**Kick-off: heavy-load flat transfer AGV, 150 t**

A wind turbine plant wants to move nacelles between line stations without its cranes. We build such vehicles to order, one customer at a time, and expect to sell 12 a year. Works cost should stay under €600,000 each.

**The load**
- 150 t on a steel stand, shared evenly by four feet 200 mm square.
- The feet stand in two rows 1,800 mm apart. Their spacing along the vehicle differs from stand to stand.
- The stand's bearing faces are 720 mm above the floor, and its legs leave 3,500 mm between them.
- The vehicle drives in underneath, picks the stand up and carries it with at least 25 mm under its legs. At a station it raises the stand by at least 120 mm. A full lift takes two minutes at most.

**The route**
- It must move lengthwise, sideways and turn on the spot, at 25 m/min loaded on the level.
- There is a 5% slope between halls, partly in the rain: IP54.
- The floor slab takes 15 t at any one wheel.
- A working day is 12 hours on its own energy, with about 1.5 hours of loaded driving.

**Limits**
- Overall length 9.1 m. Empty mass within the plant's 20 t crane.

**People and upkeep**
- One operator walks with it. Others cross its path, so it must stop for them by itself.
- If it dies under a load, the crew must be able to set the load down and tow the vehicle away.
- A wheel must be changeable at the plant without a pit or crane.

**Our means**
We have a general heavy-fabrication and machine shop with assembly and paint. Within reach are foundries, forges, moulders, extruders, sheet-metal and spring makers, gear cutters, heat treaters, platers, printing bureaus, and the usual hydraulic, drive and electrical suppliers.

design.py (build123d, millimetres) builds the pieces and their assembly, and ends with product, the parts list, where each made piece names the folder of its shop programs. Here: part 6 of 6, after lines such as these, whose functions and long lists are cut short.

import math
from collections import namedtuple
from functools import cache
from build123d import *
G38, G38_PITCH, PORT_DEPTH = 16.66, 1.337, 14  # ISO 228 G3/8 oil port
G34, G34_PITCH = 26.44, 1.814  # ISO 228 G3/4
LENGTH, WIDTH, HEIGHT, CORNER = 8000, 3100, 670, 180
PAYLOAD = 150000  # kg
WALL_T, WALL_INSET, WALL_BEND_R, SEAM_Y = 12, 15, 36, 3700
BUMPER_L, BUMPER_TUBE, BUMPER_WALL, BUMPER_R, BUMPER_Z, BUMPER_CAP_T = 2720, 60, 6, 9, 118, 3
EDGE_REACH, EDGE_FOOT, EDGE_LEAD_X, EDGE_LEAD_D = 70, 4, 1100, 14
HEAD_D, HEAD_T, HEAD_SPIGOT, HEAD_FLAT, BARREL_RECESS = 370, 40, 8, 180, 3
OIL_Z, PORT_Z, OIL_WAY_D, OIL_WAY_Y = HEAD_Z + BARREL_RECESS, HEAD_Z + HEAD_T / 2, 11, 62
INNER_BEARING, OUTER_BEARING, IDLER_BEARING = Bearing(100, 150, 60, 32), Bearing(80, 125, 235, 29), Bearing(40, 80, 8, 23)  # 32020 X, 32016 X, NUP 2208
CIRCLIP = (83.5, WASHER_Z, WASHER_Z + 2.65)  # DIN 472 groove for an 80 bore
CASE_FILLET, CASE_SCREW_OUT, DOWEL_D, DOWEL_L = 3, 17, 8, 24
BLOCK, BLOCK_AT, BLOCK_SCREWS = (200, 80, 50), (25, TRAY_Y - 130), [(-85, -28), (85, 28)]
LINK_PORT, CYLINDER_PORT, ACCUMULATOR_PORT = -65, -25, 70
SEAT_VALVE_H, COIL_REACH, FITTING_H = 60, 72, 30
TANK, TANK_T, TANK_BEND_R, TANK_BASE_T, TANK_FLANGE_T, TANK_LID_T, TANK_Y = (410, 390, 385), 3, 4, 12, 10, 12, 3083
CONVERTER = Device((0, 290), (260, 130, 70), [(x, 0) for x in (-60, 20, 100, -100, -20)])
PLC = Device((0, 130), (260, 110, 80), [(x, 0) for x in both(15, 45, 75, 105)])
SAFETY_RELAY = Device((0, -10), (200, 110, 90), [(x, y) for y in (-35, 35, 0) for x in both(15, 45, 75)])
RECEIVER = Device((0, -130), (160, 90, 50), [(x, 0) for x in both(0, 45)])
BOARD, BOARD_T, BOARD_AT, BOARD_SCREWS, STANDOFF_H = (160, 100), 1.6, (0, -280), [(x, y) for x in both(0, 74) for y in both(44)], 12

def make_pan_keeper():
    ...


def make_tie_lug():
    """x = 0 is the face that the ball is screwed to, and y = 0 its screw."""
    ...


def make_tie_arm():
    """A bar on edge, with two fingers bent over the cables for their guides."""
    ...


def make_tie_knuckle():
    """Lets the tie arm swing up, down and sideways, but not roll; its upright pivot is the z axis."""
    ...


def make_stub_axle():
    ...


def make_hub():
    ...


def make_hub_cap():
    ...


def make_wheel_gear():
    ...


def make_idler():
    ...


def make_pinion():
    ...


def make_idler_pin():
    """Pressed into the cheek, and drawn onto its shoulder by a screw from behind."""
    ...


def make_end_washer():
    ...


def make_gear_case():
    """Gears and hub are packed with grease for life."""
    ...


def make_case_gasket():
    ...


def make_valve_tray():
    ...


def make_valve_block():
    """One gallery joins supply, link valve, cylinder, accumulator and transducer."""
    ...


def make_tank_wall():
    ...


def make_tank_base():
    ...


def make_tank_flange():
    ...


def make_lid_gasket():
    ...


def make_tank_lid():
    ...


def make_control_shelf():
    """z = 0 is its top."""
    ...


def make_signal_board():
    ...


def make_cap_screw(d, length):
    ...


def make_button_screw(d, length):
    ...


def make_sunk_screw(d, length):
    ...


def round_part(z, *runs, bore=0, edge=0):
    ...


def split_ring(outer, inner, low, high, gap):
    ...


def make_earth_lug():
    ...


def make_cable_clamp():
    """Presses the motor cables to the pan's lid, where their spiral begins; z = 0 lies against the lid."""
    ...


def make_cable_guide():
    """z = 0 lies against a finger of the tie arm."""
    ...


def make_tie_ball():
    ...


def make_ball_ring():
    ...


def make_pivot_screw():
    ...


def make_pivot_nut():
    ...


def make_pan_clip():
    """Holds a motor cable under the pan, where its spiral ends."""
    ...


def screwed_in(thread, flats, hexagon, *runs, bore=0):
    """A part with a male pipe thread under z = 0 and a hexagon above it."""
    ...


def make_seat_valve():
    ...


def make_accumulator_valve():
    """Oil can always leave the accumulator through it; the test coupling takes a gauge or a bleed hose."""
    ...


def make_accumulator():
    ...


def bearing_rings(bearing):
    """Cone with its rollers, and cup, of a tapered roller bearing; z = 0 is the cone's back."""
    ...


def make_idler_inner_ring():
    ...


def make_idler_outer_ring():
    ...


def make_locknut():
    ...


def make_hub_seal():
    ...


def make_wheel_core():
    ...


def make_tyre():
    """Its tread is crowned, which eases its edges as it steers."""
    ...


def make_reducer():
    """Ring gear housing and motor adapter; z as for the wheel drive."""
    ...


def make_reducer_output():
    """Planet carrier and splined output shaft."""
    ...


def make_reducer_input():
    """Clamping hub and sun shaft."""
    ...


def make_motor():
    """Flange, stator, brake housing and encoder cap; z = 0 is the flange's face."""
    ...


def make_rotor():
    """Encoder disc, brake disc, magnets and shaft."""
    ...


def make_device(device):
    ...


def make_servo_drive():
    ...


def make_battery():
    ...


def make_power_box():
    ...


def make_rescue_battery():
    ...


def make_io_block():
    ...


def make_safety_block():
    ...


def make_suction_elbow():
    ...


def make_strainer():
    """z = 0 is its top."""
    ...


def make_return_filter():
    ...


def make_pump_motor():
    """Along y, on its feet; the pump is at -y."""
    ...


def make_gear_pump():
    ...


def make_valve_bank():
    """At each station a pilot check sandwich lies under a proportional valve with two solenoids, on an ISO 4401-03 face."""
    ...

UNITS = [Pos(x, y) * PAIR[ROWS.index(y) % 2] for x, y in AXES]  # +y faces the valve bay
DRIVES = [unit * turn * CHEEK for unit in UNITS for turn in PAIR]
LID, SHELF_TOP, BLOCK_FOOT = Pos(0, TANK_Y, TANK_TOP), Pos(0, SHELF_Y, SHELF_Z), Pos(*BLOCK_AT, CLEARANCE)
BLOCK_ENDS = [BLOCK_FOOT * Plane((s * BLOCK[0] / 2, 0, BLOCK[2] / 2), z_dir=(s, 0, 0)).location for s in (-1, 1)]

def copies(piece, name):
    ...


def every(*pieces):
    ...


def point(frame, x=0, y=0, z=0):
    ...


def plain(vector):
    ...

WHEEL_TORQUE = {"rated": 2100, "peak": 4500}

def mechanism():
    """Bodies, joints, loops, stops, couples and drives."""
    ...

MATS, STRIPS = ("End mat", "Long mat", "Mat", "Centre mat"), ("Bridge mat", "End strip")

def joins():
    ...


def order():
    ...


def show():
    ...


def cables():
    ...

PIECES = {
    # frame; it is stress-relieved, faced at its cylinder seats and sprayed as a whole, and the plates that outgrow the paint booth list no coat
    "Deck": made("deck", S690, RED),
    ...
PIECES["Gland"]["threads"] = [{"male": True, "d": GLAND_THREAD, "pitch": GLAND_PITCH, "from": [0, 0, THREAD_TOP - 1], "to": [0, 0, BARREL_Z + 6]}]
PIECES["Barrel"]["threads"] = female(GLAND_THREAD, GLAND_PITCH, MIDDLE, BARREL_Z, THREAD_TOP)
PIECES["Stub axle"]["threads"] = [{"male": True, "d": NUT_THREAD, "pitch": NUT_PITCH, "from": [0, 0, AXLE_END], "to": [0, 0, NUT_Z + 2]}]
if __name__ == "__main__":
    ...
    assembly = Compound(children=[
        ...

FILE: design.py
        *copies(make_pan_keeper(), "Pan keeper"),  # Pan keeper
        *copies(make_button_screw(6, 40), "Pan screw"),  # Pan screw
        *copies(make_pan_clip(), "Pan clip"),  # Pan clip
        *copies(make_button_screw(4, 8), "Clip screw"),  # Clip screw
        *copies(make_cable_clamp(), "Cable clamp"),  # Cable clamp
        *copies(make_cap_screw(5, 16), "Clamp screw"),  # Clamp screw
        *copies(make_tie_lug(), "Tie lug"),  # Tie lug
        *copies(make_tie_ball(), "Tie ball"),  # Tie ball
        *copies(make_ball_ring(), "Ball ring"),  # Ball ring
        *copies(make_cap_screw(6, 20), "Tie screw"),  # Tie screw
        *copies(make_tie_arm(), "Tie arm"),  # Tie arm
        *copies(make_cable_guide(), "Cable guide"),  # Cable guide
        *copies(make_cap_screw(6, 25), "Guide screw"),  # Guide screw
        *copies(make_tie_knuckle(), "Tie knuckle"),  # Tie knuckle
        *copies(make_pivot_screw(), "Knuckle screw"),  # Knuckle screw
        *copies(make_pivot_screw(), "Pivot screw"),  # Pivot screw
        *copies(make_pivot_nut(), "Pivot nut"),  # Pivot nut
        *copies(make_stub_axle(), "Stub axle"),  # Stub axle
        *copies(make_cap_screw(16, 45), "Axle screw"),  # Axle screw
        *copies(make_hub(), "Hub"),  # Hub
        *copies(make_hub_cap(), "Hub cap"),  # Hub cap
        *copies(make_cap_screw(6, 20), "Cap screw"),  # Cap screw
        *copies(bearing_rings(INNER_BEARING)[0], "Inner cone"),  # Inner cone
        *copies(bearing_rings(INNER_BEARING)[1], "Inner cup"),  # Inner cup
        *copies(bearing_rings(OUTER_BEARING)[0], "Outer cone"),  # Outer cone
        *copies(bearing_rings(OUTER_BEARING)[1], "Outer cup"),  # Outer cup
        *copies(make_locknut(), "Locknut"),  # Locknut
        *copies(make_wheel_gear(), "Wheel gear"),  # Wheel gear
        *copies(make_idler(), "Idler"),  # Idler
        *copies(make_pinion(), "Pinion"),  # Pinion
        *copies(make_cap_screw(12, 40), "Gear screw"),  # Gear screw
        *copies(make_idler_pin(), "Idler pin"),  # Idler pin
        *copies(make_idler_inner_ring(), "Idler inner ring"),  # Idler inner ring
        *copies(make_idler_outer_ring(), "Idler outer ring"),  # Idler outer ring
        *copies(split_ring(CIRCLIP[0], 73, CIRCLIP[1], CIRCLIP[1] + 2.5, 22), "Circlip"),  # Circlip
        *copies(make_end_washer(), "Idler washer"),  # Idler washer
        *copies(make_sunk_screw(10, 25), "Idler screw"),  # Idler screw
        *copies(make_end_washer(), "Pin washer"),  # Pin washer
        *copies(make_sunk_screw(10, 25), "Pin screw"),  # Pin screw
        *copies(make_end_washer(), "Pinion washer"),  # Pinion washer
        *copies(make_sunk_screw(10, 25), "Pinion screw"),  # Pinion screw
        *copies(make_gear_case(), "Gear case"),  # Gear case
        *copies(make_case_gasket(), "Case gasket"),  # Case gasket
        *copies(make_cap_screw(8, 25), "Case screw"),  # Case screw
        *copies(round_part(0, (DOWEL_D, DOWEL_L), edge=0.8), "Case dowel"),  # Case dowel
        *copies(make_hub_seal(), "Hub seal"),  # Hub seal
        *copies(make_wheel_core(), "Wheel core"),  # Wheel core
        *copies(make_tyre(), "Tyre"),  # Tyre
        *copies(make_cap_screw(16, 50), "Wheel bolt"),  # Wheel bolt
        *copies(make_reducer(), "Reducer"),  # Reducer
        *copies(make_reducer_output(), "Reducer output"),  # Reducer output
        *copies(make_reducer_input(), "Reducer input"),  # Reducer input
        *copies(make_cap_screw(8, 30), "Input screw"),  # Input screw
        *copies(make_cap_screw(12, 40), "Reducer screw"),  # Reducer screw
        *copies(make_motor(), "Motor"),  # Motor
        *copies(make_rotor(), "Rotor"),  # Rotor
        *copies(make_cap_screw(12, 40), "Motor screw"),  # Motor screw
        *copies(make_valve_tray(), "Valve tray"),  # Valve tray
        *copies(make_cap_screw(10, 25), "Tray screw"),  # Tray screw
        *copies(make_valve_block(), "Valve block"),  # Valve block
        *copies(make_cap_screw(8, 60), "Block screw"),  # Block screw
        *copies(make_seat_valve(), "Seat valve"),  # Seat valve
        *copies(make_accumulator_valve(), "Accumulator valve"),  # Accumulator valve
        *copies(make_accumulator(), "Accumulator"),  # Accumulator
        *copies(screwed_in(G38, 22, 10, (18, FITTING_H), bore=8), "Hose fitting"),  # Hose fitting
        *copies(screwed_in(G38, 24, 10, (22, 60)), "Pressure transducer"),  # Pressure transducer
        *copies(make_io_block(), "IO block"),  # IO block
        *copies(make_cap_screw(5, 35), "IO screw"),  # IO screw
        *copies(make_safety_block(), "Safety block"),  # Safety block
        *copies(make_cap_screw(5, 35), "Safety block screw"),  # Safety block screw
        *copies(make_tank_base(), "Tank base"),  # Tank base
        *copies(make_tank_wall(), "Tank wall"),  # Tank wall
        *copies(make_tank_flange(), "Tank flange"),  # Tank flange
        *copies(make_lid_gasket(), "Lid gasket"),  # Lid gasket
        *copies(make_tank_lid(), "Tank lid"),  # Tank lid
        *copies(make_cap_screw(6, 25), "Lid screw"),  # Lid screw
        *copies(screwed_in(G38, 22, 8), "Drain plug"),  # Drain plug
        *copies(make_cap_screw(8, 25), "Tank screw"),  # Tank screw
        *copies(make_suction_elbow(), "Suction elbow"),  # Suction elbow
        *copies(make_strainer(), "Strainer"),  # Strainer
        *copies(make_return_filter(), "Return filter"),  # Return filter
        *copies(round_part(-TANK_LID_T, (G34, 0), (36, 12), (60, 45), bore=10), "Filler breather"),  # Filler breather
        *copies(make_pump_motor(), "Pump motor"),  # Pump motor
        *copies(make_gear_pump(), "Gear pump"),  # Gear pump
        *copies(make_cap_screw(10, 25), "Pump screw"),  # Pump screw
        *copies(make_valve_bank(), "Valve bank"),  # Valve bank
        *copies(make_battery(), "Battery"),  # Battery
        *copies(make_cap_screw(12, 25), "Battery screw"),  # Battery screw
        *copies(make_power_box(), "Power box"),  # Power box
        *copies(make_earth_lug(), "Earth lug"),  # Earth lug
        *copies(make_cap_screw(8, 20), "Earth screw"),  # Earth screw
        *copies(make_servo_drive(), "Servo drive"),  # Servo drive
        *copies(make_rescue_battery(), "Rescue battery"),  # Rescue battery
        *copies(make_cap_screw(8, 20), "Lug screw"),  # Lug screw
        *copies(make_control_shelf(), "Control shelf"),  # Control shelf
        *copies(make_cap_screw(8, 20), "Shelf screw"),  # Shelf screw
        *copies(make_device(CONVERTER), "Converter"),  # Converter
        *copies(make_device(PLC), "Controller"),  # Controller
        *copies(make_device(SAFETY_RELAY), "Safety relay"),  # Safety relay
        *copies(make_device(RECEIVER), "Radio receiver"),  # Radio receiver
        *copies(make_cap_screw(5, 10), "Device screw"),  # Device screw
        *copies(round_part(0, (6, STANDOFF_H), bore=3.2), "Board spacer"),  # Board spacer
        *copies(make_signal_board(), "Signal board"),  # Signal board
        *copies(make_cap_screw(3, 18), "Board screw"),  # Board screw
    ])

    product = {
        "name": "Heavy-load flat transfer AGV, 150 t",
        "yearly": 12,
        "pieces": PIECES,
        **mechanism(),
        "joins": joins(),

        "rolls": {"along": [0, 1, 0], "wheels": [[f"wheel {j + 1}", f"Tyre-{j + 1}"] for j in range(len(DRIVES))]},
        "carries": [{"on": every(*MATS), "newtons": round(PAYLOAD * 9.81)}],
        "tools": [{"on": "Deck-1", "at": [0, 0, HEIGHT], "payload_kg": PAYLOAD}],
        # 307 V DC: two batteries (2 x 50 mm2 each) -> power box (fuses) -> isolator behind the door and back (2 x 70 mm2 each way) -> precharge, two contactors
        #   -> rear and front bus (2 x 35 mm2, 160 A each) -> servo drives. The motors are held to their 3.5 kW: 203 A for all sixteen, 27 A more for the pump.
        #   Each two-axis drive feeds a unit's two motors by hybrid cables (4 x 4 mm2, brake pair, encoder pair); the ninth feeds the pump motor.
        #   The converter (5 A) has its own fuse in the power box. The charging inlet (32 A) hangs on a fuse and a two-pole charge contactor, and is dead until a plug is in and locked:
        #   pilot contact -> safety relay, which opens the main contactors, holds the drives off, locks the plug and closes the charge contactor by the power box's control cable.
        #   A stop button, the key or the batteries' managers open it again, these at 95%, so that the batteries can take the braking current; only then is the plug unlocked.
        #   The bus floats under an insulation monitor. The power box is bonded to the frame's earth screw, and every 307 V cable carries an earth core.
        #   The drives shed their heat, about 500 W, into the bottom plate.
        # 24 V, 40 A: converter -> PLC -> receiver, display and, with CAN, five input blocks (4 A); -> signal board (10 A) -> signal lamps, work lamps and sounders, one chain a side;
        #   -> safety relay -> scanners, safety blocks, and the valves' supply to the five input blocks (2 x 2.5 mm2, 13 A); -> rescue battery (2 A).
        #   The drives take CAN from the PLC, and feed their brakes from the bus.
        #   Each tray's input block reads two steering encoders and transducers and works four seat valves; the tank's block works the bank's nine valves.
        #   Each tray's safety block reads two stroke sensors -> safety bus -> safety relay, which passes the strokes on to the PLC.
        # Stop circuit: six buttons, two contact edges, four scanners, the charging pilot, and the remote's stop from the receiver or from its socket, whichever the key has chosen
        #   -> safety relay -> contactors; by a chain of its own, the drives' safe torque off, brakes and speed limit; and the valves' supply.
        #   Above 100 mm of lift the relay keeps the wheels' torque off and their brakes on. Up to there the scanners' plane is at most 155 over the floor, and meets a person who lies on it.
        #   They watch ends and sides: 1.5 m from an obstacle they limit it to 15 m/min, and at 0.5 m they stop it; loaded, it needs 170 mm from full speed.
        #   Under a stand, where their fields are narrowed, it moves only lengthwise and at 6 m/min: an edge switches after 10 mm and it stops in 14 more, of the 33 that the rubber gives.
        # Rescue, with everything else dead: while its key is held, the rescue battery feeds the drives' release inputs (2 x 4 mm2, 16 A for two hours), and all brakes open for towing.
        # Guidance: the radio remote, or the scanners' range data, which the safety relay passes on to the PLC to find its place by the hall's contours.
        # Oil: tank -> strainer -> pump -> valve bank -> valve block (accumulator, link to its neighbour) -> burst valve -> cylinder; back through the return filter.
        #   Loaded, it rides on its accumulators (40 to 140 bar) and four linked pairs, and the PLC refuses a lift that puts over 118 bar on a unit.
        #   Empty, the bank links the two front pairs, so that it stands on three points. Without power: tank -> hand pump -> lowering valve. To raise, it feeds the bank's lift gallery;
        #   to lower, the pilot gallery, and the cylinders drain by the lift gallery, the valve's tank line and the return filter. At rest both galleries are vented, and the check valves hold.
        "cables": cables(),
        "order": order(),
        "show": show(),
        "spec": {"size": [LENGTH + 2 * (BUMPER_TUBE + EDGE_REACH - WALL_INSET), WIDTH, HEIGHT], "grams": 18000000, "volts": 307, "ip": 54, "run_hours": 12,
                 "loads": [{"in": "Barrel-1", "bar": 140}, {"joint": "wheel 1", "newton_metres": WHEEL_TORQUE["rated"]}],
                 "flows": [{"of": "oil", "bar": 140, "bore": 7, "in": plain(start), "out": plain(end)} for start, end in (
                     (point(UNITS[0] * BLOCK_ENDS[0], z=FITTING_H - 3), point(UNITS[0] * BLOCK_FOOT, CYLINDER_PORT, 0, BLOCK[2] + FITTING_H - 3)),
                     (point(UNITS[0], 0, HEAD_FLAT + 2 * FITTING_H - 3, PORT_Z), point(UNITS[0], 0, OIL_WAY_Y, OIL_Z + 3)))]},
    }
